We have a customer who builds electric cylinders and sells them to machine builders. They extrude their own frame and want us to supply the complete rod drive for it, about 3,000 a year. It needs 110 mm of stroke, 155 N of continuous push, 280 N for short peaks, and 350 mm/s when lightly loaded. It has to lift 6 kg vertically without dropping it when power fails, or move 28 kg horizontally on an outside guide. Repeatability should be within ±0.02 mm. Position must be known at switch-on, with no battery to change. A dead motor must be replaceable on the machine with one hand tool.

The frame is fixed: 40 mm wide and 50 high, with the rod axis 26 mm below its top. Inside are two hardened raceways for 2.5 mm balls, with ball centres 23 mm apart and 18.2 mm above the axis, over a channel 35 mm wide. Its floor is 17.5 mm below the axis and takes four M3 screws and a 3 mm dowel. The front bracket has a buffer and a wiper for a 25 mm rod. Tooling bolts to four M5 threads on 30 x 16 mm. Nothing may be wider than the frame; keep it under 65 mm high overall, 450 mm long retracted and 1.3 kg. Their cabinet controller supplies 24 V and 5 V and reads position over RS-485, all through one cable.

It works indoors, dry, at 0 to 40 °C. This is a mid-priced product, so cost matters but not above everything. We mill, turn, grind and assemble here, and have regular suppliers for castings, forgings, extrusions, plastics, rubber, sheet metal, springs, gears, heat treatment, plating and circuit boards.

# The design

**What the frame leaves open**

The frame fixes the guide, the rod diameter and the 40 mm width. I work with three load cases: 280 N along the rod in either direction, 6 kg hanging (59 N), and 28 kg pushed on an outside guide. At 3 m/s² that last case needs 84 N, plus about 27 N if the guide's friction is 0.1, so it stays inside 155 N.

**Motor behind the screw, screw inside the rod**

A motor under or over the body would make it 50 + 35 = 85 mm high, against 65 allowed. It therefore goes in line. A 42 mm motor is wider than the frame, so I take a 35 mm stepper. The 47 mm long one gives 0.25 N m, no real margin over the 0.248 N m that the peak needs; the 52 mm one gives 0.40 N m at 1.5 A, and I take that. It has 1 mm each side inside the 1.5 mm cover.

A solid rod ahead of the screw would add at least the 116 mm travel to the 403 mm length. A hollow rod, 25 mm outside and 18 inside, swallows the screw instead. In steel it would weigh 0.18 kg more and bring the drive to 1.35 kg, over the 1.3 allowed, so it is 6061 aluminium.

**Why 5 mm of lead**

At 90 % efficiency, 155 N needs 155 x 0.005 / (2π x 0.9) = 0.14 N m, and 280 N needs 0.248 N m. A 10 mm lead would need 0.27 N m for the continuous push alone, and 0.50 N m for the peak, a quarter more than this motor gives. A 2.5 mm lead would need 8,400 rpm for 350 mm/s; 5 mm needs 4,200.

A plain self-locking screw would hold the load without a brake. At 50 % efficiency or less, though, 280 N would take at least 0.45 N m. I buy a rolled 8 x 5 ball screw. Over its longest compressed length, about 145 mm, it buckles at about 9 kN, so buckling doesn't limit it.

Two matched angular contact bearings, 6 x 19 x 6 mm, take thrust both ways in the housing. A threaded steel retainer clamps their outer rings and a lock nut their inner rings. The motor's own bearings see no thrust.

A ball screw runs back under load. The hanging 6 kg turns it with 59 x 0.005 / 2π = 0.047 N m, and a spring-applied brake on the rear motor shaft holds 0.15 N m.

**Nut, rod and a square tip plate**

The ball nut sits in a turned aluminium holder. The rod screws in and clamps the nut's collar. Tightened to 20 N m, its M22 thread gives about 20 / (0.2 x 0.022) = 4.5 kN, far above 280 N. The rod's 72 mm² end ring then carries 63 MPa.

A thread tightened home stops at any angle, but the tooling must sit square. I could shim the thread, or let the guide carrier grip the holder at any angle. I choose the second: the carrier is split on the axis and closed by four M2.5 screws. Peak screw torque is only 18 N at the 27.5 mm bore.

The tip plate is keyed on 19 mm flats of a stainless fitting and held by one M10 x 1.25 bolt. It comes off and returns at the same angle, which the front bracket requires.

**Balls that have to come round**

Balls in a simple cage move at half the carrier's speed. Over 116 mm they would shift 58 mm, more than the whole 42 mm carrier. They therefore recirculate: 41 balls a side run along the loaded groove, round a moulded cap and back through a bore in the rib. About 15 a side are loaded at once. Peak screw torque puts 0.25 / 0.023 = 11 N on each row.

Aluminium would dent under the balls, so the grooves are ground in hardened 100Cr6 inserts. These are bonded in dovetails, and a 0.15 mm epoxy line takes up the scatter of the extrusion. A spring wire keeps each row in place outside the frame.

**A motor that unplugs**

Flange screws driven from behind would have to be reached past a 115 mm cover. Instead, a 25 mm spigot enters the housing and one M4 cone-point screw from above locks it. The cone seat lies 0.2 mm behind the screw, so tightening draws the faces together. A dowel sets the angle.

The shafts meet through two aluminium hubs and an acetal disc. The disc's slits are 0.04 mm tight on the hubs, so there is no backlash when new, yet they slide apart. How much of that grip creep and wear leave is to be tested.

**Counting 23 turns without a battery**

The stroke takes 23.2 screw turns. A 20-tooth pinion on the motor shaft drives gears of 19, 17 and 21 teeth, each carrying a magnet under its own sensor. No single one of them would do, since its angle repeats within 21 turns. All three together repeat after 6,783, more than the stroke asks. A steel shield round the magnets is meant to keep their fields apart. The sensors and their RS-485 circuit aren't in the model yet; the encoder board is drawn with its plug header only.

**Processes at 3,000 a year**

- Housing and motor flange are die-cast A380, with draft and with machining stock on the seats.
- Cover and carrier halves are extruded 6063, so their sections are constant and only bores and threads are cut.
- Holder, rod, fitting, retainer, hubs and tip bolt are turned; the tip plate is milled.
- Ball caps and turn guides are moulded acetal, the gears PA6, the encoder case and lid glass-filled PBT, the rear cap PC-ABS.
- The shield is laser-cut steel.

**Leads and the one cable**

No wire moves with the rod. Four motor leads, two brake leads and four encoder leads run to keyed plugs on a board in the rear cap, which carries the 12-way socket. Each group has one slack turn, so the cap comes off far enough to unplug it. Motor and encoder plugs differ in pitch and cannot be swapped.

**Assembly and service**

1. Bearings and retainer go into the housing.
2. The screw follows, with nut, holder and buffer already on it. A 4 mm hexagon on its tip holds it while the lock nut is tightened.
3. Tip bush, rod, fitting and plate go on.
4. The carrier is filled with balls aside, set on the holder, squared to the plate and clamped.
5. One coupling hub and the disc go on the rear end of the screw. The motor unit, built aside with the other hub, is pushed home and locked.

To change a motor, unplug the cable, loosen one screw with a 2 mm key and pull. The brake leaves with the motor, so a hanging load must be propped first. A forgotten prop would drop it on someone's hands, so the brake must move to the screw's side of the coupling and stay in the housing, with a plug in its leads at the joint. The housing must become longer for it and the spigot wider, since the 31 mm brake won't pass the 25 mm bore. How the brake is seated there, how much longer the screw's end becomes and where the leads cross the joint have to be worked out. The model below has neither this nor the new winding and encoder circuit named in the check, and isn't to be released without all three.

**Check against the brief**

- Stroke 110 mm: met, 116 mm between stops.
- Push 155 N: met by calculation, 0.14 of 0.40 N m at low speed.
- Peak 280 N: met by calculation at low speed, 0.248 of 0.40 N m. The other 0.15 N m, about 170 N at the rod, is there for the drag of wiper and guide, which is to be tested.
- 350 mm/s: missed with this winding, to be tested with a new one, and the main risk. The motor gives about 0.19 N m per amp and phase, so at 440 rad/s it generates about 83 V against a 24 V supply. The controller must advance the phase, and torque starts to fall at 100 mm/s at the latest. The motor needs a winding with fewer turns; for the same torque that means about 1.5 x 83 / 24 = 5.2 A a phase. Today's motor plug carries 2 A and the cable socket 3 A, so both must change with it; drivers and cable must carry it too, and I must ask the customer whether the cabinet's drivers can.
- 6 kg lifted and held: met by calculation; lifting needs 0.05 N m at low speed, and the brake holds three times the load's torque. What an off-centre load does to the ball guide remains to be worked out.
- 28 kg horizontal: force met by calculation; acceleration at higher speed to be tested.
- Repeatability ±0.02 mm: to be tested.
- Position at switch-on, no battery: the gear count is enough, 6,783 turns against 23.2, but this stays open until the encoder board's sensors and RS-485 circuit are designed, which must be done before release. How far the magnets disturb each other's sensors is then to be tested.
- Motor change with one tool: met on a level axis, missed under a hanging load, which must be propped until the brake has moved. After the change the axis must be homed against its rear stop.
- Size: met as drawn, 403 of 450 mm long, 40 of 40 wide and 59 of 65 high over the tip plate; the length must be worked out again with the brake moved.
- Mass 1.3 kg: estimated at 1.17 kg, to be weighed once the brake has moved.
- Frame and tooling: mating sizes met, with ball centres 23 mm apart and 18.2 above the axis, the carrier 34.4 wide in the 35 mm channel, and four M5 on 30 x 16 mm; the ball preload is to be tested in the frame.
- Single cable: one 12-way socket takes all ten leads, but its 3 A is too little for the new winding, so this stays open until a larger one is chosen.
- 0 to 40 °C: to be tested, mainly motor heat and the nylon gears. Only the bearings are sealed, so the drive relies on the dry site and the wiper.
- Mid price: not costed. Bearing and screw life also remain to be worked out.

design.py (build123d, millimetres) builds the pieces and their assembly, and ends with product, the parts list, where each made piece names the folder of its shop programs. Its other words: bodies: what moves as one, the first standing still; joins: how the copies of a body hold; joints: a tree, each at 0 in the pose drawn; stops: copies that meet at the end of a range; couples: gears, screws, belts and cables; cables: drawn only; order: each copy with the way it comes from, and how far; show: about six seconds of the product at work; stands: false if it is held, hung or bolted down; mounted: what a wall, door or bench holds; part_of: the larger machine; carries: the load of its use; yearly: how many are made in a year; spec: the ratings, loads, sizes and flows of such a product; drives: what moves each axis; tools: tool points with their payload; unit: two parts of one bought reducer or screw. Part 1 of 2:

FILE: design.py
"""A stepper motor with brake and geared absolute encoder turns a ball screw through a plug-in coupling.
The ball nut moves the rod, its tip plate and a carrier with two recirculating ball tracks.
Each piece has its z along the screw, toward the motor, and its y up."""

from functools import cache
from math import acos, atan2, ceil, copysign, cos, degrees, hypot, pi, radians, sin, tan

from build123d import *


# ---------------------------------------------------------------- axis
STROKE, OVERRUN = 110, 3  # rated stroke, and the way from each of its ends to the stop
TRAVEL = STROKE + 2 * OVERRUN
LEAD = 5
PUSH, PEAK = 155, 280  # N at this lead
EDGE = 0.4  # lead-in of bores and ends

# ---------------------------------------------------------------- body section
BODY_W, BODY_TOP, BODY_BOTTOM, BODY_R = 40, 26, -24, 2
BODY_H, BODY_MID = BODY_TOP - BODY_BOTTOM, (BODY_TOP + BODY_BOTTOM) / 2
PORT_INSET, LOW_PORT_X = 3.9, 14.9  # screw ports of the cover
HIGH_PORTS = [(s * (BODY_W / 2 - PORT_INSET), BODY_TOP - PORT_INSET) for s in (-1, 1)]
LOW_PORTS = [(s * LOW_PORT_X, BODY_BOTTOM + PORT_INSET) for s in (-1, 1)]
PORTS = HIGH_PORTS + LOW_PORTS
CAST_WALL, CAST_STOCK = 2.5, 0.4
BLOCK_DRAFT, NOSE_DRAFT, CORE_DRAFT, POCKET_DRAFT = 1, 1.5, 2.2, 3.5

# ---------------------------------------------------------------- bearing housing (z = 0: the face that meets the frame)
HOUSING_L = 27
CROWN_FRONT, CROWN_KNEE, CROWN_R = 17, 18.5, 30
SCALLOP_FLOOR, SCALLOP_R = 10, 1.5
SCALLOP_ROWS = [(-1, 13.8, 4.6), (7, 15.7, 8.6), (14, 17.8, 13.6), (21.5, 20.4, 20.4)]  # z, half width at the floor and above the crown
NOSE_L, NOSE_R = 13.5, 14.7
NOSE_RIB_W, NOSE_RIB_TOP = 16.4, 15.1
NOSE_W, NOSE_SHOULDER, NOSE_BOTTOM = 33.2, 6, -17.5  # the underside is the milled seat on the floor of the frame, 0.5 below the carrier
SEAT_STOCK, NOSE_ROOT = 0.8, 0.8  # machining stock under the nose, and the cast land that stays round its root
SHELF_L, SHELF_TOP, CRADLE_R = 21.5, -8, 14.2
PAD_W, PAD_TOP, PAD_END, PAD_RUNOUT = 31.6, -10.5, -3.5, 3
FRAME_HOLES = [(s * x, z) for x, z in ((12.5, -18), (6, -3.5)) for s in (-1, 1)]  # M3 from below
FRAME_THREAD_L, FRAME_HOLE_L = 6, 6.8
FRAME_DOWEL, FRAME_DOWEL_L = (6, -9), 4.5  # 3 H7 in the seat, which centres the bearings on the guide
BEARING_D, BEARING_BORE, BEARING_W = 19, 6, 6  # 726, a preloaded pair
BEARING_Z = -7
SHOULDER_Z, SHOULDER_L, SHOULDER_D = BEARING_Z + 2 * BEARING_W, 2, 16
RETAINER_THREAD, FINE = 22, 1
RETAINER_TAP_L, RETAINER_HOLE_L = 6.5, 8
SPIGOT_D, SPIGOT_L, SPIGOT_PLAY = 25, 12, 0.03  # H7/g6
SPIGOT_BORE_L = SPIGOT_L + 0.5
ARCH_D, SEAT_BOSS_D = 30, 25.6
NOSE_CORE, NOSE_CORE_D, NOSE_CORE_END = (11.9, -11.7), 5.6, -11
BED_CORE_W, BED_CORE_H, BED_CORE_END = 6.4, 4, -1  # between the bearings and the seat
LOCK_Z, LOCK_WELL_D, LOCK_WELL_Y, LOCK_SCREW_L = 20, 5, 19, 8
ACCESS_D = 4  # key hole for the coupling
DOWEL_D, DOWEL_L, DOWEL_Y = 3, 8, -18.5

# ---------------------------------------------------------------- motor flange, cover and rear cap
FLANGE_L, FLANGE_WEB, FLANGE_TUBE_D, FLANGE_BORE = 11, 4, 26.6, 14.8
LOCK_SEAT_L, LOCK_DRAW = 2.2, 0.2  # the cone seat lies behind the fixing screw, whose point draws the flange against the housing
LOCK_SEAT_Y, LOCK_SEAT_Z, LOCK_POINT_R = (SPIGOT_D - SPIGOT_PLAY) / 2 - LOCK_SEAT_L, LOCK_Z + LOCK_DRAW - HOUSING_L, 0.3
LIP_H, LIP_T, LIP_W, LIP_PLAY = 2, 1.5, 21, 0.3
FLANGE_WELL_D, FLANGE_WELL_L, FLANGE_SEAT = 5.9, 5, 3.7
COVER_L, COVER_WALL, PORT_D, PORT_R, PORT_SLIT, PORT_THREAD_L = 115.5, 1.5, 2.5, 2.8, 1.6, 7.5
CAP_L, CAP_WALL, CAP_NOTCH, CAP_DRAFT, CAP_BEVEL = 8, 2, 7, 1, 2.5

# ---------------------------------------------------------------- motor and brake
MOTOR_W, MOTOR_L, MOTOR_CORNER = 35, 52, 4.5
MOTOR_HOLES, PILOT_D, PILOT_L, SHAFT_D, SHAFT_FLAT = 26, 22, 2, 5, 2  # NEMA 14
MOTOR_SCREWS = [(a * MOTOR_HOLES / 2, b * MOTOR_HOLES / 2) for a in (-1, 1) for b in (-1, 1)]
OUTLET_Y, OUTLET_L, LEAD_D = 20.5, 7, 1
BRAKE_D, BRAKE_L, BRAKE_PLATE = 31, 18, 3
BRAKE_BORE, BRAKE_LEAD, REAR_PILOT_L = 12, 0.3, 1  # the bore takes the rear pilot of the motor and centres the encoder case on the shaft

# ---------------------------------------------------------------- ball screw and coupling
SCREW_D, SCREW_ROOT, SCREW_BALL = 8, 6.6, 1.6
NUT_D, NUT_L, NUT_FLANGE_D, NUT_FLANGE_L, NUT_FLAT = 18, 28, 20.5, 4, 8.3
SPACER_D, SPACER_L = 10, 6
LOCK_NUT_L, LOCK_NUT_HEX, JOURNAL_THREAD_L = 7, 5.2, 8
TIP_D, BUSH_D, BUSH_L, BUSH_WALL = 5, 17.6, 8, 2
BUSH_PLAY, BUSH_END_PLAY, VENT_D, VENT_CIRCLE = 0.2, 0.3, 1.4, 11.4
CLIP_D, CLIP_T, CLIP_GROOVE = 9, 0.7, 4
TIP_HEX, TIP_HEX_L = 4, 5  # a socket holds the screw here while the lock nut is tightened
HUB_D, HUB_L, TONGUE_W, TONGUE_H, HUB_SCREW_L = 12, 7, 4, 2.8, 4
DISC_GAP, DISC_L, DISC_BORE, DISC_POST_D, SLIT_GRIP, SLIT_LEAD = 0.3, 7.2, 2.6, 4.5, 0.04, 0.3
RETAINER_D, RETAINER_FLANGE, RETAINER_GAP, RETAINER_BORE = 28, 1.3, 0.7, 10.6
RETAINER_NOSE_D, RETAINER_NOSE_L, RETAINER_RECESS_D, RETAINER_RECESS_L = 18.6, 1.5, 15.5, 0.8
RETAINER_L = BEARING_Z + NOSE_L + RETAINER_GAP + RETAINER_FLANGE
RETAINER_PINS, PIN_HOLE_D, PIN_HOLE_L = 16.5, 2.5, 2.5

# ---------------------------------------------------------------- nut holder, rod and tip
BUFFER_T, BUFFER_BORE = 4, 16
HOLDER_D, HOLDER_L, HOLDER_RIM_D, HOLDER_RIM_L = 27.5, 60.5, 29, 2
HOLDER_PILOT_L, HOLDER_THREAD_L, HOLDER_SPIGOT_L, HOLDER_BORE = 3, 12.5, 2, 10
NUT_Z = 14.5
KEY_SCREW_Z, KEY_SCREW_L = 22, 5  # M4 onto the flat of the nut
HOOK_HOLE_D, HOOK_HOLE_L = 3, 2.5  # a hook spanner (DIN 1810 B) holds the nut holder while the rod is tightened
WAIST_D, WAIST_Z, WAIST_PLAY = 23, 25, 0.3  # where the screws of the carrier pass
ROD_D, ROD_BORE, ROD_SHOWN = 25, 18, 142.5
ROD_THREAD, ROD_PILOT_L, ROD_THREAD_L, ROD_NOSE_D = 22, 2.5, 8.5, 20.4
ROD_PILOT_D = 24.8  # turned with the thread, since the tube is left as drawn
ROD_L = ROD_SHOWN + NUT_Z
FITTING_L, FITTING_FLATS, FITTING_COLLAR = 10.5, 19, 0.8
FITTING_THREAD, FITTING_SHANK_L, ROD_TAP_L = 20, 13, 15
FITTING_PILOT_D, FITTING_PILOT_L = 21, 3
BOLT_THREAD, BOLT_PITCH, BOLT_L = 10, 1.25, 18  # M10 x 1.25, the standard rod end
BOLT_HEAD_D, BOLT_HEAD_L, BOLT_PINS, BOLT_CENTRE_D, BOLT_CENTRE_L, BOLT_TURN = 23, 3.5, 19, 4, 6, 13
PLATE_W, PLATE_TOP, PLATE_BOTTOM, PLATE_T, PLATE_CORNER = 39, 17, -33, 10, 0.8
PLATE_WELL_D, PLATE_WELL_L, PLATE_HOLE_D = 24, 4, 10.2
PLATE_KEY_L, PLATE_KEY_H, PLATE_KEY_R = 1.5, 26, 3.5
WORK_HOLES = [(s * 15, y) for y in (10, -6) for s in (-1, 1)]  # M5
SLOT_W, SLOT_L, BACK_SLOT_L = 6.5, 3.5, 2
SIDE_SLOT, FOOT_SLOT, BACK_SLOT = (16, -16), (12, -29.5), (15.5, -22.5)

# ---------------------------------------------------------------- carrier and ball guide
CARRIER_L, CARRIER_W, CARRIER_BOTTOM = 42, 34.4, -17
CARRIER_UPPER_W, CARRIER_SHOULDER, CARRIER_NECK = 33, 8.2, 13.2
SPLIT = 0.2  # between the two halves, which part on the axis
CLAMP_SCREWS = [(s * 14, z) for z in (29, 38) for s in (-1, 1)]  # M2.5 from below
CLAMP_SCREW_L, CLAMP_SEAT_Y, CLAMP_WELL_D, CLAMP_HOLE_D = 20, -14.2, 4.8, 2.9
CLAMP_THREAD_L = CLAMP_SEAT_Y + CLAMP_SCREW_L + 0.8
RIB_W, RIB_TOP, RIB_BEVEL = 22.6, 23.5, 1.7
DOG_HOLES, DOG_THREAD_L = [(-11, -13.5), (11, -13.5)], 6  # M3
BALL_D, BALLS, TRACK_D = 2.5, 41, 2.7  # balls graded for a light preload
TRACK_Y, TURN_X, TURN_R = 18.2, 7.7, 3.8
CIRCUIT_L = 2 * (CARRIER_L + pi * TURN_R)
RACE_H, RACE_T, RACE_FLANK, RACE_BOND = 4.2, 2.05, 8, 0.15  # dovetail; the bond line on its back and flanks takes up the scatter of the extrusion
RACE_BACK = RACE_H + 2 * RACE_T * tan(radians(RACE_FLANK))
RACE_BALL_X = TURN_X + TURN_R - RIB_W / 2
GROOVE_R, CONTACT, RUN_IN, RUN_IN_L = 1.3, 45, 0.2, 1.5  # gothic arch
GROOVE_X, GROOVE_Y = RACE_BALL_X + (GROOVE_R - BALL_D / 2) * cos(radians(CONTACT)), (GROOVE_R - BALL_D / 2) * sin(radians(CONTACT))
RETURN_WALL, RETURN_BASE, RETURN_BOSS_D, RETURN_BOSS_L, RETURN_SCREWS, RETURN_SCREW_L = 1, 1.2, 4.2, 6.6, 3.4, 12
# The raceways of the frame mirror these about the loaded balls, with a relief 1.2 wide and 1.2 deep at the apex for the keeper wire.
# Only the scoops, which lie inside the outline of the balls, and that wire stand out beyond the side of the rib.
RETURN_SIDE, SCOOP_D, SCOOP_LIP, SCOOP_TOP = RIB_W / 2 - TURN_X, BALL_D - 0.2, 2, 5.4
GUIDE_HOLE_D, GUIDE_GRIP, GUIDE_PEG_L, GUIDE_PLAY = 1.6, 0.08, 2, 0.2
KEEPER_D, KEEPER_LEG, KEEPER_BEND, KEEPER_PLAY = 1, 7.5, 1.3, 0.05
KEEPER_HOOK, KEEPER_TAIL = 70, 1.2  # angle and length of its hooks, which catch 0.8 deep
KEEPER_X, KEEPER_END = TURN_R + BALL_D / 2 + KEEPER_PLAY + KEEPER_D / 2, RETURN_BOSS_L + KEEPER_D / 2
KEEPER_TIP = (KEEPER_LEG + KEEPER_TAIL * cos(radians(KEEPER_HOOK)), KEEPER_END - KEEPER_TAIL * sin(radians(KEEPER_HOOK)))

# ---------------------------------------------------------------- encoder and boards
MODULE, GEAR_W, GEAR_PLAY = 0.5, 2.8, 0.2
BACKLASH, DEDENDUM = 0.14, 1.4 * MODULE  # room for the nylon to swell with damp and heat
TEETH = {1: 20, 2: 19, 3: 17, 4: 21}  # their angles repeat after 19 x 17 x 21 turns
CASE_D, CASE_WALL, CASE_FLOOR, CASE_PILOT_D, CASE_PILOT_L, CASE_HOLE_D = 36, 1.3, 2, BRAKE_BORE - 0.1, 1.2, 9
SHIELD_T, SHIELD_BORE = 1.5, 6
LID_D, LID_T, LID_WINDOW_D, POST_D, POST_L = CASE_D - 2 * CASE_WALL - 0.3, 1, 7.8, 4.6, 1.6
LID_FLAT = 0.6  # room in the case for what is left of the gate
SHIELD_Z = CASE_FLOOR + GEAR_W + 2 * GEAR_PLAY
LID_Z = SHIELD_Z + SHIELD_T
CASE_L = LID_Z + LID_T
STUB_D, BOSS_D, JOURNAL_PLAY = 3, 5.3, 0.2
PINION_HUB_D, PINION_HUB_L, PINION_BORE_L = 8, 3.2, 4.6
MAGNET_D, MAGNET_L, BOND_PLAY = 3, 1.5, 0.12  # magnetised across the diameter, grade SH
ENCODER_SCREWS = [(13 * cos(radians(a)), 13 * sin(radians(a))) for a in (47, 160, 265)]
BOARD_T, ENCODER_BOARD_D = 1.6, 35
LINK_BOARD_W, LINK_BOARD_H, LINK_BOARD_CORNER, LINK_BOSS_L = 26, 42, 3.5, 2
SOCKET_W, SOCKET_H, SOCKET_L, SOCKET_Y = 14, 8.3, 9.6, 3  # JST PUD, 12 ways
LATCH_W, LATCH_H = 6, 2.5
LINK_SCREWS = [(-10.2, SOCKET_Y), (10.2, SOCKET_Y)]
# Pitch, width beyond the end pins, height and length of a header, and its length with the plug; a power plug enters no signal header
JST_PH, JST_GH = (2, 6, 5, 6.6, 8.6), (1.25, 4.5, 4.25, 4.05, 7.3)
MOTOR_HEADER, BRAKE_HEADER, SIGNAL_HEADER, ENCODER_HEADER = (0, 16), (0, -16.5), (0, -6.5), (0, -4)

# ---------------------------------------------------------------- stations along the axis
AXIS_Z = -PLATE_BOTTOM
X_RETAINER = BEARING_Z - RETAINER_L
X_HOLDER = X_RETAINER - BUFFER_T - HOLDER_L
X_NUT = X_HOLDER + NUT_Z
X_ROD = X_HOLDER - ROD_SHOWN
X_FITTING = X_ROD - FITTING_L
X_PLATE = X_FITTING + PLATE_KEY_L - PLATE_T
X_BUSH = X_NUT - TRAVEL - BUSH_L
X_SPACER = BEARING_Z - SPACER_L
X_SCREW_HUB = SHOULDER_Z + JOURNAL_THREAD_L
X_DISC = X_SCREW_HUB + HUB_L + DISC_GAP
X_MOTOR_HUB = X_DISC + DISC_L + DISC_GAP + HUB_L
X_MOTOR = HOUSING_L + FLANGE_L
X_BRAKE = X_MOTOR + MOTOR_L
X_CASE = X_BRAKE + BRAKE_L
X_GEARS = X_CASE + CASE_FLOOR + GEAR_PLAY
X_ENCODER_BOARD = X_CASE + CASE_L + POST_L
X_CAP = X_MOTOR + COVER_L
X_LINK_BOARD = X_CAP - LINK_BOSS_L - BOARD_T
ACCESS_Z = X_SCREW_HUB + HUB_L / 2

BASE = (Align.CENTER, Align.CENTER, Align.MIN)
HANG = (Align.CENTER, Align.CENTER, Align.MAX)


def lean(length, angle):
    return length * tan(radians(angle))


def level(z):
    return Plane.XY.offset(z)


def upward(x, y, z):
    """A plane across the piece's y whose normal points up."""
    return Plane(origin=(x, y, z), x_dir=(1, 0, 0), z_dir=(0, 1, 0))


def half_section(*points):
    """The (radius, z) outline of a round piece."""
    with BuildSketch(Plane.XZ) as section:
        Polygon(*points, align=None)
    return section.sketch


def body_section(z, inset=0.0):
    with BuildSketch(level(z)) as section:
        with Locations((0, BODY_MID)):
            RectangleRounded(BODY_W - 2 * inset, BODY_H - 2 * inset, max(BODY_R - inset, 1.5))
    return section.sketch


def drilling(d, depth):
    """A drilled blind hole with its 118 degree point, from z = 0 along +z."""
    with BuildPart() as hole:
        revolve(half_section((0, 0), (d / 2, 0), (d / 2, depth), (0, depth + lean(d / 2, 31))), Axis.Z)
    return hole.part


def tapping(d, pitch, thread, depth):
    """A tapped blind hole, from z = 0 along +z."""
    with BuildPart() as hole:
        add(drilling(d - pitch, depth))
        Cylinder(d / 2, thread, align=BASE)
    return hole.part


# ================================================================ bearing housing
def scallop():
    """What is taken from an upper corner of the housing."""
    rows = []
    for z, low, high in SCALLOP_ROWS:
        floor = SCALLOP_FLOOR + lean(z, NOSE_DRAFT)
        with BuildSketch(level(z)) as row:
            Polygon((low, floor), (BODY_W, floor), (BODY_W, BODY_TOP + 2), (high, BODY_TOP + 2), align=None)
            fillet(row.vertices().group_by(Axis.Y)[0].sort_by(Axis.X)[0], SCALLOP_R)
        rows.append(row.sketch)
    with BuildPart() as cut:
        loft(rows)
    return cut.part


def nose_section(z):
    """A round core with a rib above and a block below."""
    inset, bottom = lean(-z, NOSE_DRAFT), NOSE_BOTTOM - SEAT_STOCK
    with BuildSketch(level(z)) as section:
        with Locations((0, (NOSE_SHOULDER + bottom) / 2)):
            Rectangle(NOSE_W - 2 * inset, NOSE_SHOULDER - bottom - 2 * inset)
        Circle(NOSE_R - inset)
        Rectangle(NOSE_RIB_W - 2 * inset, NOSE_RIB_TOP - inset, align=(Align.CENTER, Align.MIN))
        fillet(section.vertices().filter_by(lambda v: abs(hypot(v.X, v.Y) - NOSE_R + inset) < 0.01 and v.Y > 1), 1.5)
        fillet(section.vertices().filter_by(lambda v: abs(v.X) > NOSE_W / 2 - inset - 0.01), 1.5)
        fillet(section.vertices().group_by(Axis.Y)[-1], 0.8)
    return section.sketch


def nose():
    """The spigot that enters the frame, with the shelf under the nut holder."""
    with BuildPart() as part:
        loft([nose_section(0), nose_section(-SHELF_L)], ruled=True)
        with BuildSketch(Plane.YZ) as step:
            Polygon((SHELF_TOP, -NOSE_L), (SHELF_TOP - lean(SHELF_L, NOSE_DRAFT), -NOSE_L - SHELF_L), (BODY_TOP, -NOSE_L - SHELF_L), (BODY_TOP, -NOSE_L), align=None)
            fillet(step.vertices().group_by(Axis.Y)[-1].sort_by(Axis.X)[0], 2)
        extrude(amount=BODY_W, both=True, mode=Mode.SUBTRACT)
        with Locations((0, 0, -NOSE_L)):
            Cone(CRADLE_R + lean(SHELF_L, NOSE_DRAFT), CRADLE_R, SHELF_L, align=HANG, mode=Mode.SUBTRACT)
    return part.part


def nose_root():
    """Corners of the cast land round the nose; outside it the face that meets the frame is milled."""
    side, slant = NOSE_W / 2 + NOSE_ROOT, NOSE_ROOT / 2
    half = [(side, NOSE_BOTTOM - SEAT_STOCK - NOSE_ROOT), (side, NOSE_SHOULDER + slant), (NOSE_RIB_W / 2 + slant, NOSE_RIB_TOP + NOSE_ROOT)]
    return half + [(-x, y) for x, y in half[::-1]]


def pocket_core(*rows):
    """Through rounded rectangles (z, x0, x1, y0, y1), with a rounded end."""
    with BuildPart() as core:
        for z, x0, x1, y0, y1 in rows:
            with BuildSketch(level(z)):
                with Locations(((x0 + x1) / 2, (y0 + y1) / 2)):
                    RectangleRounded(x1 - x0, y1 - y0, 1.5)
        loft(ruled=True)
        fillet(core.faces().sort_by(Axis.Z)[0].edges(), 0.8)
    return core.part


def housing_pockets():
    """Cores from the rear that leave the bearing boss and two ribbed arches, which seat the motor unit and bear its fixing screw's force."""
    back, floor = HOUSING_L + CAST_STOCK, SHOULDER_Z + SHOULDER_L
    side, top, bottom = BODY_W / 2 - CAST_WALL, BODY_TOP - CAST_WALL, BODY_BOTTOM + CAST_WALL
    with BuildPart() as cores:
        add(pocket_core((back, 3.7, side - 0.5, 10.2, top), (4.5, 4.2, 11.2, 10.7, 16.6)))
        add(pocket_core((back, 3, side, bottom, -6.8), (CAST_WALL, 3.6, side - 0.7, bottom + 0.7, -7.4)))
        Cone(ARCH_D / 2 + lean(back, NOSE_DRAFT), ARCH_D / 2, back, align=BASE, mode=Mode.SUBTRACT)
        add(pocket_core((back, 3, side, -4.6, 8), (CAST_WALL, 3.6, side - 0.7, -4, 7.4)))
        Cone(SEAT_BOSS_D / 2 + lean(floor, CORE_DRAFT), SEAT_BOSS_D / 2, floor, align=BASE, mode=Mode.SUBTRACT)
        with Locations((*NOSE_CORE, NOSE_CORE_END)):
            length = back - NOSE_CORE_END
            Cone(NOSE_CORE_D / 2 - lean(length, NOSE_DRAFT), NOSE_CORE_D / 2, length, align=BASE)
        fillet(cores.edges().sort_by(Axis.Z)[0], 1)
        mirror(about=Plane.YZ)
    return cores.part


def bed_core():
    with BuildPart() as core:
        with BuildSketch(level(-SHELF_L)):
            with Locations((0, -CRADLE_R)):
                SlotOverall(BED_CORE_W, BED_CORE_H)
        extrude(amount=SHELF_L + BED_CORE_END, taper=NOSE_DRAFT)
        fillet(core.faces().sort_by(Axis.Z)[-1].edges(), 0.8)
    return core.part


@cache
def housing_casting():
    front, back, floor = -CAST_STOCK, HOUSING_L + CAST_STOCK, SHOULDER_Z + SHOULDER_L
    thread_r, seat_r, rear_r = (RETAINER_THREAD - FINE) / 2 - 0.3, BEARING_D / 2 - 0.3, SPIGOT_D / 2 - 0.3
    step = RETAINER_HOLE_L - NOSE_L - CAST_STOCK
    with BuildPart() as casting:
        extrude(body_section(back), amount=front - back, taper=BLOCK_DRAFT)
        with BuildSketch(Plane.YZ) as crown:
            knee = (BODY_TOP - lean(back - CROWN_KNEE, BLOCK_DRAFT) + 0.02, CROWN_KNEE)
            Polygon((CROWN_FRONT, front), (BODY_H, front), (BODY_H, 2 * back), (knee[0] + lean(2 * back - CROWN_KNEE, BLOCK_DRAFT), 2 * back), knee, align=None)
            fillet(crown.vertices().sort_by_distance((*knee, 0))[0], CROWN_R)
        extrude(amount=BODY_W, both=True, mode=Mode.SUBTRACT)
        add([scallop(), scallop().mirror(Plane.YZ)], mode=Mode.SUBTRACT)
        ridges = casting.edges().filter_by(lambda e: e.center().Y > CROWN_FRONT and 1 < e.center().Z < CROWN_KNEE and abs(e.center().X) > SCALLOP_FLOOR)
        ledges = casting.edges().filter_by(lambda e: abs(e.center().Y - SCALLOP_FLOOR) < 1 and e.center().Z > 1 and abs(e.center().X) > BODY_W / 2 - 1)
        fillet(ridges + ledges, 1)
        fillet(casting.faces().sort_by(Axis.Z)[0].edges(), 0.5)
        add(nose())
        fillet(casting.faces().filter_by(Plane.XY).filter_by_position(Axis.Z, front - 0.01, front + 0.01)[0].inner_wires()[0].edges(), 0.7)
        add(housing_pockets(), mode=Mode.SUBTRACT)
        add(bed_core(), mode=Mode.SUBTRACT)
        revolve(half_section(
            (0, -NOSE_L), (thread_r, -NOSE_L), (thread_r - lean(step + NOSE_L, POCKET_DRAFT), step), (seat_r, step),
            (seat_r - lean(SHOULDER_Z - step, 2.8), SHOULDER_Z - CAST_STOCK), (SHOULDER_D / 2, SHOULDER_Z - CAST_STOCK), (SHOULDER_D / 2 + 0.25, floor),
            (rear_r - lean(back - floor, CORE_DRAFT), floor), (rear_r, back), (0, back)), Axis.Z, mode=Mode.SUBTRACT)
    return casting.part


def make_housing():
    with BuildPart() as housing:
        add(housing_casting())
        split(bisect_by=level(HOUSING_L), keep=Keep.BOTTOM)
        thread_r, core_r, seat_r = RETAINER_THREAD / 2, (RETAINER_THREAD - FINE) / 2, BEARING_D / 2
        tapped, step = RETAINER_TAP_L - NOSE_L, RETAINER_HOLE_L - NOSE_L
        revolve(half_section((0, -NOSE_L), (thread_r, -NOSE_L), (thread_r, tapped), (core_r, tapped), (core_r, step), (seat_r + EDGE, step),
                             (seat_r, step + EDGE), (seat_r, SHOULDER_Z), (0, SHOULDER_Z)), Axis.Z, mode=Mode.SUBTRACT)
        r, floor = SPIGOT_D / 2, HOUSING_L - SPIGOT_BORE_L
        revolve(half_section((0, floor), (r, floor), (r, HOUSING_L - EDGE), (r + EDGE, HOUSING_L), (0, HOUSING_L)), Axis.Z, mode=Mode.SUBTRACT)
        with Locations(upward(0, 0, LOCK_Z)):
            Cylinder(2, BODY_TOP, align=BASE, mode=Mode.SUBTRACT)
        with Locations(upward(0, LOCK_WELL_Y, LOCK_Z)):
            Cylinder(LOCK_WELL_D / 2, BODY_TOP, align=BASE, mode=Mode.SUBTRACT)
        with Locations(upward(0, 0, ACCESS_Z)):
            Cylinder(ACCESS_D / 2, BODY_H, align=HANG, mode=Mode.SUBTRACT)
        with Locations(Location((0, DOWEL_Y, HOUSING_L), (180, 0, 0))):
            add(drilling(DOWEL_D + 0.1, DOWEL_L / 2 + 1), mode=Mode.SUBTRACT)
        # The face that meets the frame is square to the bearing seat, the underside parallel to it
        with BuildSketch():
            Circle(BODY_H)
            Polygon(*nose_root(), align=None, mode=Mode.SUBTRACT)
        extrude(amount=-SHELF_L, mode=Mode.SUBTRACT)
        with Locations((0, NOSE_BOTTOM)):
            Box(BODY_W, BODY_H, 2 * SHELF_L, align=(Align.CENTER, Align.MAX, Align.MAX), mode=Mode.SUBTRACT)
        with Locations(*[upward(x, NOSE_BOTTOM, z) for x, z in FRAME_HOLES]):
            add(tapping(3, 0.5, FRAME_THREAD_L, FRAME_HOLE_L), mode=Mode.SUBTRACT)
        with Locations(upward(FRAME_DOWEL[0], NOSE_BOTTOM, FRAME_DOWEL[1])):
            add(drilling(DOWEL_D, FRAME_DOWEL_L), mode=Mode.SUBTRACT)
        # Milled pads on both sides of the seat
        with BuildSketch(Plane.XZ.offset(-PAD_TOP)):
            with Locations(*[(s * (PAD_W / 2 + PAD_RUNOUT), PAD_END - SHELF_L / 2) for s in (-1, 1)]):
                SlotCenterToCenter(SHELF_L, 2 * PAD_RUNOUT, rotation=90)
        extrude(amount=BODY_H, mode=Mode.SUBTRACT)
    return housing.part


def make_retainer():
    """Screws into the nose and clamps the outer rings; its flange is the rear stop."""
    r, t, n, b = RETAINER_D / 2, RETAINER_THREAD / 2, RETAINER_NOSE_D / 2, RETAINER_BORE / 2
    end, recess = RETAINER_L - RETAINER_NOSE_L, RETAINER_L - RETAINER_RECESS_L
    with BuildPart() as retainer:
        revolve(half_section((b, 0), (r, 0), (r, RETAINER_FLANGE), (t - 0.7, RETAINER_FLANGE), (t - 0.7, RETAINER_FLANGE + 1.1), (t, RETAINER_FLANGE + 1.1),
                             (t, end - 0.6), (t - 0.6, end), (n, end), (n, RETAINER_L), (RETAINER_RECESS_D / 2, RETAINER_L), (RETAINER_RECESS_D / 2, recess), (b, recess)), Axis.Z)
        with PolarLocations(RETAINER_PINS / 2, 2):
            add(drilling(PIN_HOLE_D, PIN_HOLE_L), mode=Mode.SUBTRACT)
    return retainer.part


def make_spacer():
    with BuildPart() as spacer:
        Cylinder(SPACER_D / 2, SPACER_L, align=BASE)
        chamfer(spacer.edges().filter_by(GeomType.CIRCLE), 0.2)
        Hole(BEARING_BORE / 2 + 0.01)
    return spacer.part


# ================================================================ coupling
def make_coupling_hub():
    """Sits on a 5 mm shaft with a flat; its projection enters a slit of the disc."""
    w, top = TONGUE_W / 2, HUB_L + TONGUE_H
    with BuildPart() as hub:
        Cylinder(HUB_D / 2, top, align=BASE)
        chamfer(hub.edges().filter_by(GeomType.CIRCLE), EDGE)
        with BuildSketch(Plane.XZ):
            Polygon((w, HUB_L), (HUB_D, HUB_L), (HUB_D, top), (w - SLIT_LEAD, top), (w, top - SLIT_LEAD), align=None)
            mirror(about=Plane.YZ)
        extrude(amount=HUB_D, both=True, mode=Mode.SUBTRACT)
        Hole(SHAFT_D / 2)
        with Locations(upward(0, 0, HUB_L / 2)):
            Cylinder(1.5, HUB_D, align=HANG, mode=Mode.SUBTRACT)
    return hub.part


def disc_slit():
    """A slit that grips its projection lightly, round a post that enters the bore of the hub."""
    w, r = (TONGUE_W - SLIT_GRIP) / 2, DISC_POST_D / 2
    with BuildPart() as slit:
        with BuildSketch(Plane.XZ):
            Polygon((-w - SLIT_LEAD, 0), (w + SLIT_LEAD, 0), (w, SLIT_LEAD), (w, TONGUE_H), (-w, TONGUE_H), (-w, SLIT_LEAD), align=None)
        extrude(amount=HUB_D, both=True)
        revolve(half_section((0, 0), (r - 0.1, 0), (r, TONGUE_H), (0, TONGUE_H)), Axis.Z, mode=Mode.SUBTRACT)
    return slit.part


def make_coupling_disc():
    """Slides on the greased projections without backlash; with the motor unit off, it stays centred on the hub of the screw."""
    with BuildPart() as disc:
        with BuildSketch():
            Circle(HUB_D / 2)
            Circle(DISC_BORE / 2, mode=Mode.SUBTRACT)
        extrude(amount=DISC_L, taper=0.6)
        with Locations(Location(), Location((0, 0, DISC_L), (180, 0, 90))):
            add(disc_slit(), mode=Mode.SUBTRACT)
    return disc.part


# ================================================================ motor unit
def cover_lips(z, way):
    """Two lips that enter the cover."""
    inset = COVER_WALL + LIP_PLAY + LIP_T / 2
    with BuildPart() as lips:
        with BuildSketch(level(z)):
            with Locations((0, BODY_TOP - inset), (0, BODY_BOTTOM + inset)):
                Rectangle(LIP_W, LIP_T)
        extrude(amount=way * LIP_H, taper=5)
    return lips.part


def flange_pocket(z, inset):
    """The room between rim, tube, screw bosses and dowel rib."""
    with BuildSketch(level(z)) as pocket:
        with Locations((0, BODY_MID)):
            Rectangle(BODY_W - 2 * (CAST_WALL + inset), BODY_H - 2 * (CAST_WALL + inset))
        Circle(FLANGE_TUBE_D / 2 + inset, mode=Mode.SUBTRACT)
        with Locations(*PORTS):
            Circle(PORT_INSET + inset, mode=Mode.SUBTRACT)
        with Locations((0, DOWEL_Y)):
            Rectangle(2 * (DOWEL_D + inset), 12, mode=Mode.SUBTRACT)
        fillet(pocket.vertices().filter_by(lambda v: abs(v.Y) > 1), 1.2)
    return pocket.sketch


@cache
def flange_casting():
    front, floor = -CAST_STOCK, FLANGE_L - FLANGE_WEB
    with BuildPart() as casting:
        extrude(body_section(front), amount=FLANGE_L + CAST_STOCK, taper=NOSE_DRAFT)
        loft([flange_pocket(front, 0), flange_pocket(floor, lean(floor - front, POCKET_DRAFT))], ruled=True, mode=Mode.SUBTRACT)
        fillet(casting.edges().filter_by_position(Axis.Z, floor - 0.01, floor + 0.01), 0.6)
        r, tip = SPIGOT_D / 2 + 0.3, -SPIGOT_L
        revolve(half_section((0, tip), (r, tip), (r + lean(SPIGOT_L, NOSE_DRAFT), front), (0, front)), Axis.Z)
        with BuildSketch(level(FLANGE_L)):
            RectangleRounded(MOTOR_W + 1, MOTOR_W + 1, 8)
        extrude(amount=CAST_STOCK, taper=10)
        add(cover_lips(FLANGE_L, 1))
        b, p, seat = FLANGE_BORE / 2, PILOT_D / 2 - 0.3, FLANGE_L - PILOT_L - 0.1
        revolve(half_section((0, tip), (b + lean(seat - tip, NOSE_DRAFT), tip), (b, seat), (p - 0.25, seat), (p, FLANGE_L + CAST_STOCK), (0, FLANGE_L + CAST_STOCK)),
                Axis.Z, mode=Mode.SUBTRACT)
    return casting.part


def make_motor_flange():
    r = (SPIGOT_D - SPIGOT_PLAY) / 2
    with BuildPart() as flange:
        add(flange_casting())
        revolve(half_section((r, 0), (r, EDGE - SPIGOT_L), (r - EDGE, -SPIGOT_L), (BODY_H, -SPIGOT_L), (BODY_H, 0)), Axis.Z, mode=Mode.SUBTRACT)
        with Locations((0, 0, FLANGE_L)):
            Box(MOTOR_W + 2, MOTOR_W + 2, 1, align=BASE, mode=Mode.SUBTRACT)
        p, seat = PILOT_D / 2, FLANGE_L - PILOT_L - 0.5
        revolve(half_section((0, seat), (p, seat), (p, FLANGE_L - EDGE), (p + EDGE, FLANGE_L), (0, FLANGE_L)), Axis.Z, mode=Mode.SUBTRACT)
        with Locations(upward(0, LOCK_SEAT_Y, LOCK_SEAT_Z)):
            Cone(0, LOCK_SEAT_L + 1, LOCK_SEAT_L + 1, align=BASE, mode=Mode.SUBTRACT)
        with Locations(*MOTOR_SCREWS):
            Hole(1.7)
            Cylinder(FLANGE_WELL_D / 2, FLANGE_L - FLANGE_SEAT, align=BASE, mode=Mode.SUBTRACT)
        with Locations(*PORTS):
            Hole(1.7)
            Cylinder(FLANGE_WELL_D / 2, FLANGE_WELL_L, align=BASE, mode=Mode.SUBTRACT)
        with Locations((0, DOWEL_Y)):
            add(drilling(DOWEL_D - 0.02, DOWEL_L / 2 + 1.5), mode=Mode.SUBTRACT)
    return flange.part


def cover_section():
    """A tube with an open screw port in each corner."""
    with BuildSketch() as room:
        with Locations((0, BODY_MID)):
            Rectangle(BODY_W - 2 * COVER_WALL, BODY_H - 2 * COVER_WALL)
        with Locations(*PORTS):
            Circle(PORT_R, mode=Mode.SUBTRACT)
        with Locations(*[(x + copysign(PORT_R, x), y + copysign(PORT_R, y)) for x, y in PORTS]):
            Rectangle(2 * PORT_R, 2 * PORT_R, mode=Mode.SUBTRACT)
        fillet(room.vertices(), 0.4)
        with Locations(*[Location((x, y), degrees(atan2(-copysign(1, y), -copysign(1, x)))) for x, y in PORTS]):
            Circle(PORT_D / 2)
            Polygon((0, -PORT_SLIT / 2), (PORT_D / 2, -PORT_SLIT / 2), (PORT_R + 0.2, -PORT_SLIT * 0.7), (PORT_R + 0.2, PORT_SLIT * 0.7), (PORT_D / 2, PORT_SLIT / 2), (0, PORT_SLIT / 2), align=None)
    with BuildSketch() as section:
        add(body_section(0))
        add(room.sketch, mode=Mode.SUBTRACT)
    return section.sketch


def make_motor_cover():
    with BuildPart() as cover:
        extrude(cover_section(), amount=COVER_L)
        with Locations(*[(x, y, z) for x, y in PORTS for z in (0, COVER_L - PORT_THREAD_L)]):
            Cylinder(1.5, PORT_THREAD_L, align=BASE, mode=Mode.SUBTRACT)
    return cover.part


def cap_section(z, inset):
    """The outline of the rear cap, with a notch for each screw head."""
    clear = CAP_NOTCH - PORT_INSET + inset
    with BuildSketch(level(z)) as section:
        add(body_section(0, inset))
        with Locations(*[(s * BODY_W / 2, BODY_TOP) for s in (-1, 1)]):
            RectangleRounded(2 * (CAP_NOTCH + inset), 2 * (CAP_NOTCH + inset), clear, mode=Mode.SUBTRACT)
        for x, y in LOW_PORTS:
            SlotCenterPoint((x, BODY_BOTTOM), (x, y), 2 * clear, mode=Mode.SUBTRACT)
    return section.sketch


def make_rear_cap():
    ceiling = CAP_L - CAP_WALL
    with BuildPart() as cap:
        extrude(body_section(0), amount=CAP_WALL, taper=CAP_DRAFT)
        loft([cap_section(CAP_WALL, lean(CAP_WALL, CAP_DRAFT)), cap_section(CAP_L, lean(CAP_L, CAP_DRAFT))], ruled=True)
        with BuildSketch(Plane.YZ):
            Polygon((BODY_TOP, CAP_L - CAP_BEVEL - 0.5), (BODY_TOP, CAP_L), (BODY_TOP - CAP_BEVEL, CAP_L), align=None)
        extrude(amount=BODY_W, both=True, mode=Mode.SUBTRACT)
        inset = COVER_WALL + LIP_PLAY + LIP_T
        with BuildSketch():
            with Locations((0, BODY_MID)):
                RectangleRounded(LIP_W - 1, BODY_H - 2 * inset, 1)
                RectangleRounded(BODY_W - 2 * CAP_WALL, BODY_H - 2 * (CAP_NOTCH + CAP_WALL), 1)
        extrude(amount=ceiling, taper=CAP_DRAFT, mode=Mode.SUBTRACT)
        add(cover_lips(0, -1))
        with BuildSketch(level(ceiling)):
            with Locations(*LINK_SCREWS):
                Circle(2.4)
        extrude(amount=-ceiling - LINK_BOSS_L, taper=CAP_DRAFT)
        with Locations(*[(x, y, -LINK_BOSS_L) for x, y in LINK_SCREWS]):
            Cone(0.9, 0.84, 6.5, align=BASE, mode=Mode.SUBTRACT)
        with BuildSketch(level(ceiling)):
            with Locations((0, SOCKET_Y)):
                RectangleRounded(SOCKET_W + 0.8, SOCKET_H + 0.8, 0.5)
                with Locations((0, SOCKET_H / 2)):
                    RectangleRounded(LATCH_W, 2 * LATCH_H, 0.5)
        extrude(amount=CAP_WALL, mode=Mode.SUBTRACT)
        with Locations(*PORTS):
            Hole(1.7)
    return cap.part


# ================================================================ nut holder, rod and tip
def make_nut_holder():
    """Takes the ball nut and the root of the rod; the two halves of the carrier clamp it at any angle."""
    r, rim, s, b = HOLDER_D / 2 - 0.01, HOLDER_RIM_D / 2 - 0.05, BUFFER_BORE / 2 - 0.05, HOLDER_BORE / 2
    p, t, core, n = ROD_PILOT_D / 2 + 0.02, ROD_THREAD / 2, (ROD_THREAD - FINE) / 2, NUT_D / 2 + 0.01
    seat, floor, end = NUT_Z + NUT_FLANGE_L, NUT_Z + NUT_L + 0.5, HOLDER_L + HOLDER_SPIGOT_L
    with BuildPart() as holder:
        revolve(half_section((p + EDGE, 0), (rim, 0), (rim, HOLDER_RIM_L), (r, HOLDER_RIM_L), (r, HOLDER_L - EDGE), (r - EDGE, HOLDER_L), (s, HOLDER_L),
                             (s, end - EDGE), (s - EDGE, end), (b, end), (b, floor), (n, floor), (n, seat + EDGE), (n + EDGE, seat), (core, seat),
                             (core, HOLDER_THREAD_L), (t, HOLDER_THREAD_L), (t, HOLDER_PILOT_L), (p, HOLDER_PILOT_L), (p, EDGE)), Axis.Z)
        with Locations(upward(0, 0, KEY_SCREW_Z)):
            Cylinder(2, HOLDER_D, align=HANG, mode=Mode.SUBTRACT)
        w, waist_end = WAIST_D / 2, CARRIER_L + WAIST_PLAY
        revolve(half_section((w, WAIST_Z), (rim, WAIST_Z), (rim, waist_end), (w, waist_end)), Axis.Z, mode=Mode.SUBTRACT)
        with Locations(*[Plane(origin=(side * r, 0, KEY_SCREW_Z), z_dir=(-side, 0, 0)) for side in (-1, 1)]):
            add(drilling(HOOK_HOLE_D, HOOK_HOLE_L), mode=Mode.SUBTRACT)
    return holder.part


def make_buffer():
    with BuildPart() as buffer:
        Cylinder(HOLDER_D / 2, BUFFER_T, align=BASE)
        Hole(BUFFER_BORE / 2)
    return buffer.part


def make_rod():
    """Drawn tube; its rear end clamps the flange of the ball nut."""
    r, b, t, n, f = ROD_D / 2, ROD_BORE / 2, ROD_THREAD / 2, ROD_NOSE_D / 2, FITTING_THREAD / 2
    root = ROD_SHOWN + ROD_PILOT_L
    end, core, bored = root + ROD_THREAD_L, f - FINE / 2, ROD_TAP_L + 2
    p, pilot, s = FITTING_PILOT_D / 2, FITTING_PILOT_L + EDGE, ROD_PILOT_D / 2
    with BuildPart() as rod:
        revolve(half_section((p + EDGE, 0), (r, 0), (r, ROD_SHOWN - (r - s)), (s, ROD_SHOWN), (s, root - EDGE), (s - EDGE, root),
                             (t - 0.7, root), (t - 0.7, root + 2), (t, root + 2), (t, end - (t - n)), (n, end),
                             (n, ROD_L), (b, ROD_L), (b, bored), (core, bored), (core, ROD_TAP_L), (f, ROD_TAP_L), (f, pilot), (p, pilot), (p, EDGE)), Axis.Z)
    return rod.part


def make_rod_fitting():
    """Centred by its pilot, and tightened until its collar bears on the end of the rod."""
    r, p, t = ROD_D / 2, FITTING_PILOT_D / 2 - 0.01, FITTING_THREAD / 2
    pilot, end = FITTING_L + FITTING_PILOT_L, FITTING_L + FITTING_SHANK_L
    with BuildPart() as fitting:
        revolve(half_section((0, 0), (r - EDGE, 0), (r, EDGE), (r, FITTING_L), (p, FITTING_L), (p, pilot - EDGE), (p - EDGE, pilot), (t - 0.7, pilot),
                             (t - 0.7, pilot + 2), (t, pilot + 2), (t, end - 0.8), (t - 0.8, end), (0, end)), Axis.Z)
        with Locations(*[(s * (FITTING_FLATS + ROD_D) / 2, 0) for s in (-1, 1)]):
            Box(ROD_D, ROD_D, FITTING_L - FITTING_COLLAR, align=BASE, mode=Mode.SUBTRACT)
        Hole(BOLT_THREAD / 2)
    return fitting.part


def make_tip_bolt():
    """Flat head with four holes for a pin spanner."""
    r, t, end = BOLT_HEAD_D / 2, BOLT_THREAD / 2, BOLT_HEAD_L + BOLT_L
    with BuildPart() as bolt:
        revolve(half_section((0, 0), (r - EDGE, 0), (r, EDGE), (r, BOLT_HEAD_L), (t - 0.9, BOLT_HEAD_L), (t - 0.9, BOLT_HEAD_L + 2.5), (t, BOLT_HEAD_L + 2.5),
                             (t, end - 1), (t - 1, end), (0, end)), Axis.Z)
        add(drilling(BOLT_CENTRE_D, BOLT_CENTRE_L), mode=Mode.SUBTRACT)
        with PolarLocations(BOLT_PINS / 2, 4):
            Hole(PIN_HOLE_D / 2)
    return bolt.part


def make_tip_plate():
    """Four M5 holes take the work; the open counterbores take the screws of a table."""
    with BuildPart() as plate:
        with BuildSketch() as outline:
            with Locations((0, (PLATE_TOP + PLATE_BOTTOM) / 2)):
                Rectangle(PLATE_W, PLATE_TOP - PLATE_BOTTOM)
            chamfer(outline.vertices(), PLATE_CORNER)
        extrude(amount=PLATE_T)
        Cylinder(PLATE_WELL_D / 2, PLATE_WELL_L, align=BASE, mode=Mode.SUBTRACT)
        Hole(PLATE_HOLE_D / 2)
        with Locations(*WORK_HOLES):
            Hole(2.5)
        with BuildSketch():
            for s in (-1, 1):
                SlotCenterPoint((s * PLATE_W / 2, SIDE_SLOT[1]), (s * SIDE_SLOT[0], SIDE_SLOT[1]), SLOT_W)
                SlotCenterPoint((s * FOOT_SLOT[0], PLATE_BOTTOM), (s * FOOT_SLOT[0], FOOT_SLOT[1]), SLOT_W)
        extrude(amount=SLOT_L, mode=Mode.SUBTRACT)
        with BuildSketch(level(PLATE_T)):
            for s in (-1, 1):
                SlotCenterPoint((s * PLATE_W / 2, BACK_SLOT[1]), (s * BACK_SLOT[0], BACK_SLOT[1]), SLOT_W)
        extrude(amount=-BACK_SLOT_L, mode=Mode.SUBTRACT)
        with BuildSketch(level(PLATE_T)):
            RectangleRounded(FITTING_FLATS + 0.1, PLATE_KEY_H, PLATE_KEY_R)
        extrude(amount=-PLATE_KEY_L, mode=Mode.SUBTRACT)
        with Locations(*[(s * x, y) for x, y in (SIDE_SLOT, FOOT_SLOT, BACK_SLOT) for s in (-1, 1)]):
            Hole(1.7)
    return plate.part


def make_tip_bush():
    """Steadies the free end of the screw in the bore of the rod, and is the front stop."""
    r, b, w = BUSH_D / 2, (TIP_D + BUSH_PLAY) / 2, BUSH_WALL
    with BuildPart() as bush:
        revolve(half_section((b + 0.08, 0), (b + w, 0), (b + w + 0.15, BUSH_L - w), (r - w - 0.15, BUSH_L - w), (r - w, 0), (r - 0.08 - EDGE, 0), (r - 0.08, EDGE),
                             (r, BUSH_L), (b, BUSH_L)), Axis.Z)
        # Vents for the air that the rod draws in and drives out
        with PolarLocations(VENT_CIRCLE / 2, 4, 45):
            Hole(VENT_D / 2)
    return bush.part


# ================================================================ carrier and ball guide
def dovetail(play=0.0):
    """Section of a raceway, or of its recess; x = 0 is the side of the guide rib."""
    face, back, depth = RACE_H / 2 + play, RACE_BACK / 2 + play + lean(play, RACE_FLANK), RACE_T + play
    with BuildSketch() as section:
        Polygon((0, -face), (0, face), (-depth, back), (-depth, -back), align=None)
    return section.sketch


def carrier_section(face=SPLIT / 2):
    """The extruded outline of the upper half."""
    u, rib = CARRIER_UPPER_W / 2, RIB_W / 2
    half = [(u, face), (u, CARRIER_SHOULDER), (rib, CARRIER_NECK), (rib, RIB_TOP - RIB_BEVEL), (rib - RIB_BEVEL, RIB_TOP)]
    with BuildSketch() as section:
        Polygon(*half, *[(-x, y) for x, y in half[::-1]], align=None)
        for y, radius in ((CARRIER_SHOULDER, 2.5), (CARRIER_NECK, 1), (RIB_TOP - RIB_BEVEL, 1.5), (RIB_TOP, 1.5)):
            fillet(section.vertices().filter_by_position(Axis.Y, y - 0.01, y + 0.01), radius)
        with Locations(Location((rib, TRACK_Y)), Location((-rib, TRACK_Y), 180)):
            add(dovetail(RACE_BOND), mode=Mode.SUBTRACT)
    return section.sketch


def clamp_section(face=-SPLIT / 2):
    """The extruded outline of the lower half."""
    with BuildSketch() as section:
        with Locations((0, (face + CARRIER_BOTTOM) / 2)):
            Rectangle(CARRIER_W, face - CARRIER_BOTTOM)
        fillet(section.vertices().group_by(Axis.Y)[0], 0.4)
    return section.sketch


def carrier_bore():
    """The seat of the nut holder: rim, body and waist."""
    r, rim, w, step = HOLDER_D / 2, HOLDER_RIM_D / 2, WAIST_D / 2, WAIST_Z + WAIST_PLAY
    return half_section((0, 0), (rim, 0), (rim, HOLDER_RIM_L), (r + 0.3, HOLDER_RIM_L), (r, HOLDER_RIM_L + 0.3), (r, step), (w, step), (w, CARRIER_L), (0, CARRIER_L))


RETURN_HOLES = [(s * TURN_X, TRACK_Y + k * RETURN_SCREWS) for s in (-1, 1) for k in (-1, 1)]
RETURN_THREAD_L = RETURN_SCREW_L - RETURN_BOSS_L + 1

def make_carrier():
    """The upper half, with the guide rib."""
    with BuildPart() as carrier:
        extrude(carrier_section(), amount=CARRIER_L)
        revolve(carrier_bore(), Axis.Z, mode=Mode.SUBTRACT)
        with BuildSketch():
            with Locations(*[(s * (TURN_X - TURN_R), TRACK_Y) for s in (-1, 1)]):
                Circle(TRACK_D / 2)
        extrude(amount=CARRIER_L, mode=Mode.SUBTRACT)
        for end in (Location(), Location((0, 0, CARRIER_L), (0, 180, 0))):
            with Locations(end):
                with Locations(*RETURN_HOLES):
                    add(tapping(2, 0.4, RETURN_THREAD_L, RETURN_THREAD_L + 1.5), mode=Mode.SUBTRACT)
                with Locations((-TURN_X, TRACK_Y), (TURN_X, TRACK_Y)):
                    add(drilling(GUIDE_HOLE_D, GUIDE_PEG_L + 0.5), mode=Mode.SUBTRACT)
        with Locations(*[upward(x, 0, z) for x, z in CLAMP_SCREWS]):
            add(tapping(2.5, 0.45, CLAMP_THREAD_L, CLAMP_THREAD_L + 0.8), mode=Mode.SUBTRACT)
    return carrier.part


def make_carrier_clamp():
    """The lower half, which four screws draw against the nut holder."""
    with BuildPart() as clamp:
        extrude(clamp_section(), amount=CARRIER_L)
        revolve(carrier_bore(), Axis.Z, mode=Mode.SUBTRACT)
        with Locations(*DOG_HOLES):
            add(tapping(3, 0.5, DOG_THREAD_L, DOG_THREAD_L + 2), mode=Mode.SUBTRACT)
        with Locations(*[upward(x, CLAMP_SEAT_Y, z) for x, z in CLAMP_SCREWS]):
            Cylinder(CLAMP_HOLE_D / 2, -CARRIER_BOTTOM, align=BASE, mode=Mode.SUBTRACT)
            Cylinder(CLAMP_WELL_D / 2, -CARRIER_BOTTOM, align=HANG, mode=Mode.SUBTRACT)
    return clamp.part


def make_raceway():
    """Hardened insert; x = 0 is its grooved face. Each ball bears on both flanks of the ground arch."""
    with BuildPart() as race:
        extrude(dovetail(), amount=CARRIER_L, dir=(0, 0, 1))
        with BuildSketch():
            with Locations((GROOVE_X, GROOVE_Y)):
                Circle(GROOVE_R)
            with Locations((GROOVE_X, -GROOVE_Y)):
                Circle(GROOVE_R, mode=Mode.INTERSECT)
        extrude(amount=CARRIER_L, mode=Mode.SUBTRACT)
        # The ends are eased, so that the balls come under load gently
        with Locations(Location((RACE_BALL_X, 0, 0)), Location((RACE_BALL_X, 0, CARRIER_L), (180, 0, 0))):
            Cone(BALL_D / 2 + RUN_IN, BALL_D / 2 - RUN_IN, 2 * RUN_IN_L, align=BASE, mode=Mode.SUBTRACT)
    return race.part


def return_channel():
    """The way of the balls through a cap, and the room for its turn guide."""
    t = TRACK_D / 2
    with BuildPart() as channel:
        with BuildSketch():
            Polygon((0, -t - 0.08), (TURN_R, -t), (TURN_R, t), (0, t + 0.08), align=None)
            with Locations((TURN_R, 0)):
                Circle(t)
        revolve(axis=Axis.Y)
    return channel.part


def keeper_groove():
    """Takes a leg of the keeper wire: a ramp of 30 degrees leads its hook in, which drops behind the floor."""
    floor, drop, top = RETURN_BOSS_L, 1, KEEPER_END + KEEPER_D
    catch = KEEPER_X - KEEPER_LEG + lean(KEEPER_D / 2, KEEPER_HOOK / 2)
    with BuildPart() as groove:
        with BuildSketch(Plane.XZ) as section:
            Polygon((RETURN_SIDE, top), (-TURN_R, top), (-TURN_R, floor - drop), (catch - lean(drop, 90 - KEEPER_HOOK), floor - drop), (catch, floor),
                    (RETURN_SIDE - lean(drop, 60), floor), (RETURN_SIDE, floor - drop), align=None)
            fillet(section.vertices().sort_by_distance((catch, floor, 0))[0], KEEPER_BEND - KEEPER_D / 2)
        extrude(amount=KEEPER_D / 2 + KEEPER_PLAY, both=True)
    return groove.part


def make_return_cap():
    """Lifts the balls out of the frame's groove with its scoop (+x) and turns them into the return bore (-x)."""
    t = TRACK_D / 2
    outer, half = TURN_R + t + RETURN_WALL, t + RETURN_WALL
    with BuildPart() as cap:
        with BuildSketch():
            Rectangle(outer + 1, 2 * half, align=(Align.MAX, Align.CENTER))
        extrude(amount=outer + 1, taper=1)
        with Locations(upward(0, 0, 0)):
            Cylinder(outer, 4 * half, mode=Mode.INTERSECT)
        # The loaded side is flush with the rib; a ridge between the screw heads takes the end of the keeper wire
        for back, width, height in ((RETURN_WALL / 2, 2 * half, RETURN_BOSS_L), (KEEPER_TIP[0] - KEEPER_X, TRACK_D, KEEPER_END + KEEPER_D / 2)):
            with BuildSketch():
                with Locations((RETURN_SIDE, 0)):
                    Rectangle(RETURN_SIDE + back, width, align=(Align.MAX, Align.CENTER))
            extrude(amount=height, taper=1)
        with BuildSketch():
            RectangleRounded(2 * RETURN_SIDE, 2 * RETURN_SCREWS + 2.6, 2)
        extrude(amount=RETURN_BASE)
        with BuildSketch():
            with Locations((0, -RETURN_SCREWS), (0, RETURN_SCREWS)):
                Circle(RETURN_BOSS_D / 2)
        extrude(amount=RETURN_BOSS_L, taper=1)
        with BuildSketch(level(SCOOP_LIP)):
            with Locations((TURN_R, 0)):
                Circle(SCOOP_D / 2)
        extrude(amount=SCOOP_TOP - SCOOP_LIP, taper=1)
        add(return_channel(), mode=Mode.SUBTRACT)
        with Locations((0, -RETURN_SCREWS), (0, RETURN_SCREWS)):
            Cone(1.12, 1.05, RETURN_BOSS_L, align=BASE, mode=Mode.SUBTRACT)
        add(keeper_groove(), mode=Mode.SUBTRACT)
    return cap.part


def make_turn_guide():
    """The inner wall of the turn; its peg is pressed into the carrier."""
    with BuildPart() as guide:
        with Locations(upward(0, 0, 0)):
            Cylinder(TURN_R - TRACK_D / 2, TRACK_D - GUIDE_PLAY)
        split(bisect_by=Plane.XY)
        Cylinder((GUIDE_HOLE_D + GUIDE_GRIP) / 2, GUIDE_PEG_L, align=HANG)
        chamfer(guide.edges().sort_by(Axis.Z)[0], 0.3)
    return guide.part


def make_keeper():
    """Keeps the loaded row in its groove while the carrier is out of the frame; its legs lie in the grooves of the caps, and their hooks snap in."""
    half = [(-KEEPER_TIP[0], -KEEPER_TIP[1]), (-KEEPER_LEG, -KEEPER_END), (0, -KEEPER_END)]
    with BuildPart() as wire:
        with BuildLine(Plane.XZ):
            FilletPolyline(*half, *[(x, CARRIER_L - z) for x, z in half[::-1]], radius=KEEPER_BEND)
        with BuildSketch(level(CARRIER_L / 2)):
            Circle(KEEPER_D / 2)
        sweep()
    return wire.part


def on_circuit(way):
    """(x, z) from the axis of the front turn, that far along the circuit: loaded groove, rear turn, return bore, front turn."""
    lap, s = divmod(way, CIRCUIT_L / 2)
    a = max(s - CARRIER_L, 0) / TURN_R
    x, z = TURN_R * cos(a), min(s, CARRIER_L) + TURN_R * sin(a)
    return (-x, CARRIER_L - z) if lap else (x, z)


BALL_WAYS = [(k + 0.5) * CIRCUIT_L / BALLS for k in range(BALLS)]


# ================================================================ encoder
def centres(a, b):
    return MODULE * (TEETH[a] + TEETH[b]) / 2 + 0.05


def stepped(start, distance, angle):
    return start[0] + distance * cos(radians(angle)), start[1] + distance * sin(radians(angle))


GEAR_TRAIN = {2: (1, -40), 3: (2, 68), 4: (1, 90)}  # the gear that drives it, and the direction from there
GEAR_AT, GEAR_TURN = {1: (0, 0)}, {1: 0}
for gear, (driver, way) in GEAR_TRAIN.items():
    GEAR_AT[gear] = stepped(GEAR_AT[driver], centres(gear, driver), way)
    GEAR_TURN[gear] = way + 180 + 180 / TEETH[gear] + (way - GEAR_TURN[driver]) * TEETH[driver] / TEETH[gear]
IDLERS = [GEAR_AT[gear] for gear in GEAR_TRAIN]


def gear_outline(teeth):
    """Involute teeth of 20 degrees, the first along +x."""
    pitch = MODULE * teeth / 2
    base, tip, root = pitch * cos(radians(20)), pitch + MODULE, pitch - DEDENDUM

    def half_tooth(r):
        a = acos(min(base / r, 1))
        return degrees((pi * MODULE - BACKLASH) / (4 * pitch) + tan(radians(20)) - radians(20) - tan(a) + a)

    radii = (max(base, root + 0.1), (base + tip) / 2, tip)
    with BuildSketch() as outline:
        with BuildLine():
            for k in range(teeth):
                middle = 360 * k / teeth
                rise, fall = ([stepped((0, 0), r, middle + s * half_tooth(r)) for r in radii] for s in (-1, 1))
                foot, heel, following = (stepped((0, 0), root, middle + a) for a in (-half_tooth(radii[0]), half_tooth(radii[0]), 360 / teeth - half_tooth(radii[0])))
                Line(foot, rise[0])
                ThreePointArc(*rise)
                Line(rise[-1], fall[-1])
                ThreePointArc(*fall[::-1])
                Polyline(fall[0], heel, following)
        make_face()
    return outline.sketch


GEAR_TOP = LID_Z - CASE_FLOOR - GEAR_PLAY


def magnet_gear(teeth):
    with BuildPart() as gear:
        extrude(gear_outline(teeth), amount=GEAR_W, dir=(0, 0, 1))
        Cylinder(BOSS_D / 2, GEAR_TOP, align=BASE)
        with Locations((0, 0, GEAR_TOP)):
            Cylinder((MAGNET_D + BOND_PLAY) / 2, MAGNET_L, align=HANG, mode=Mode.SUBTRACT)
    return gear.part
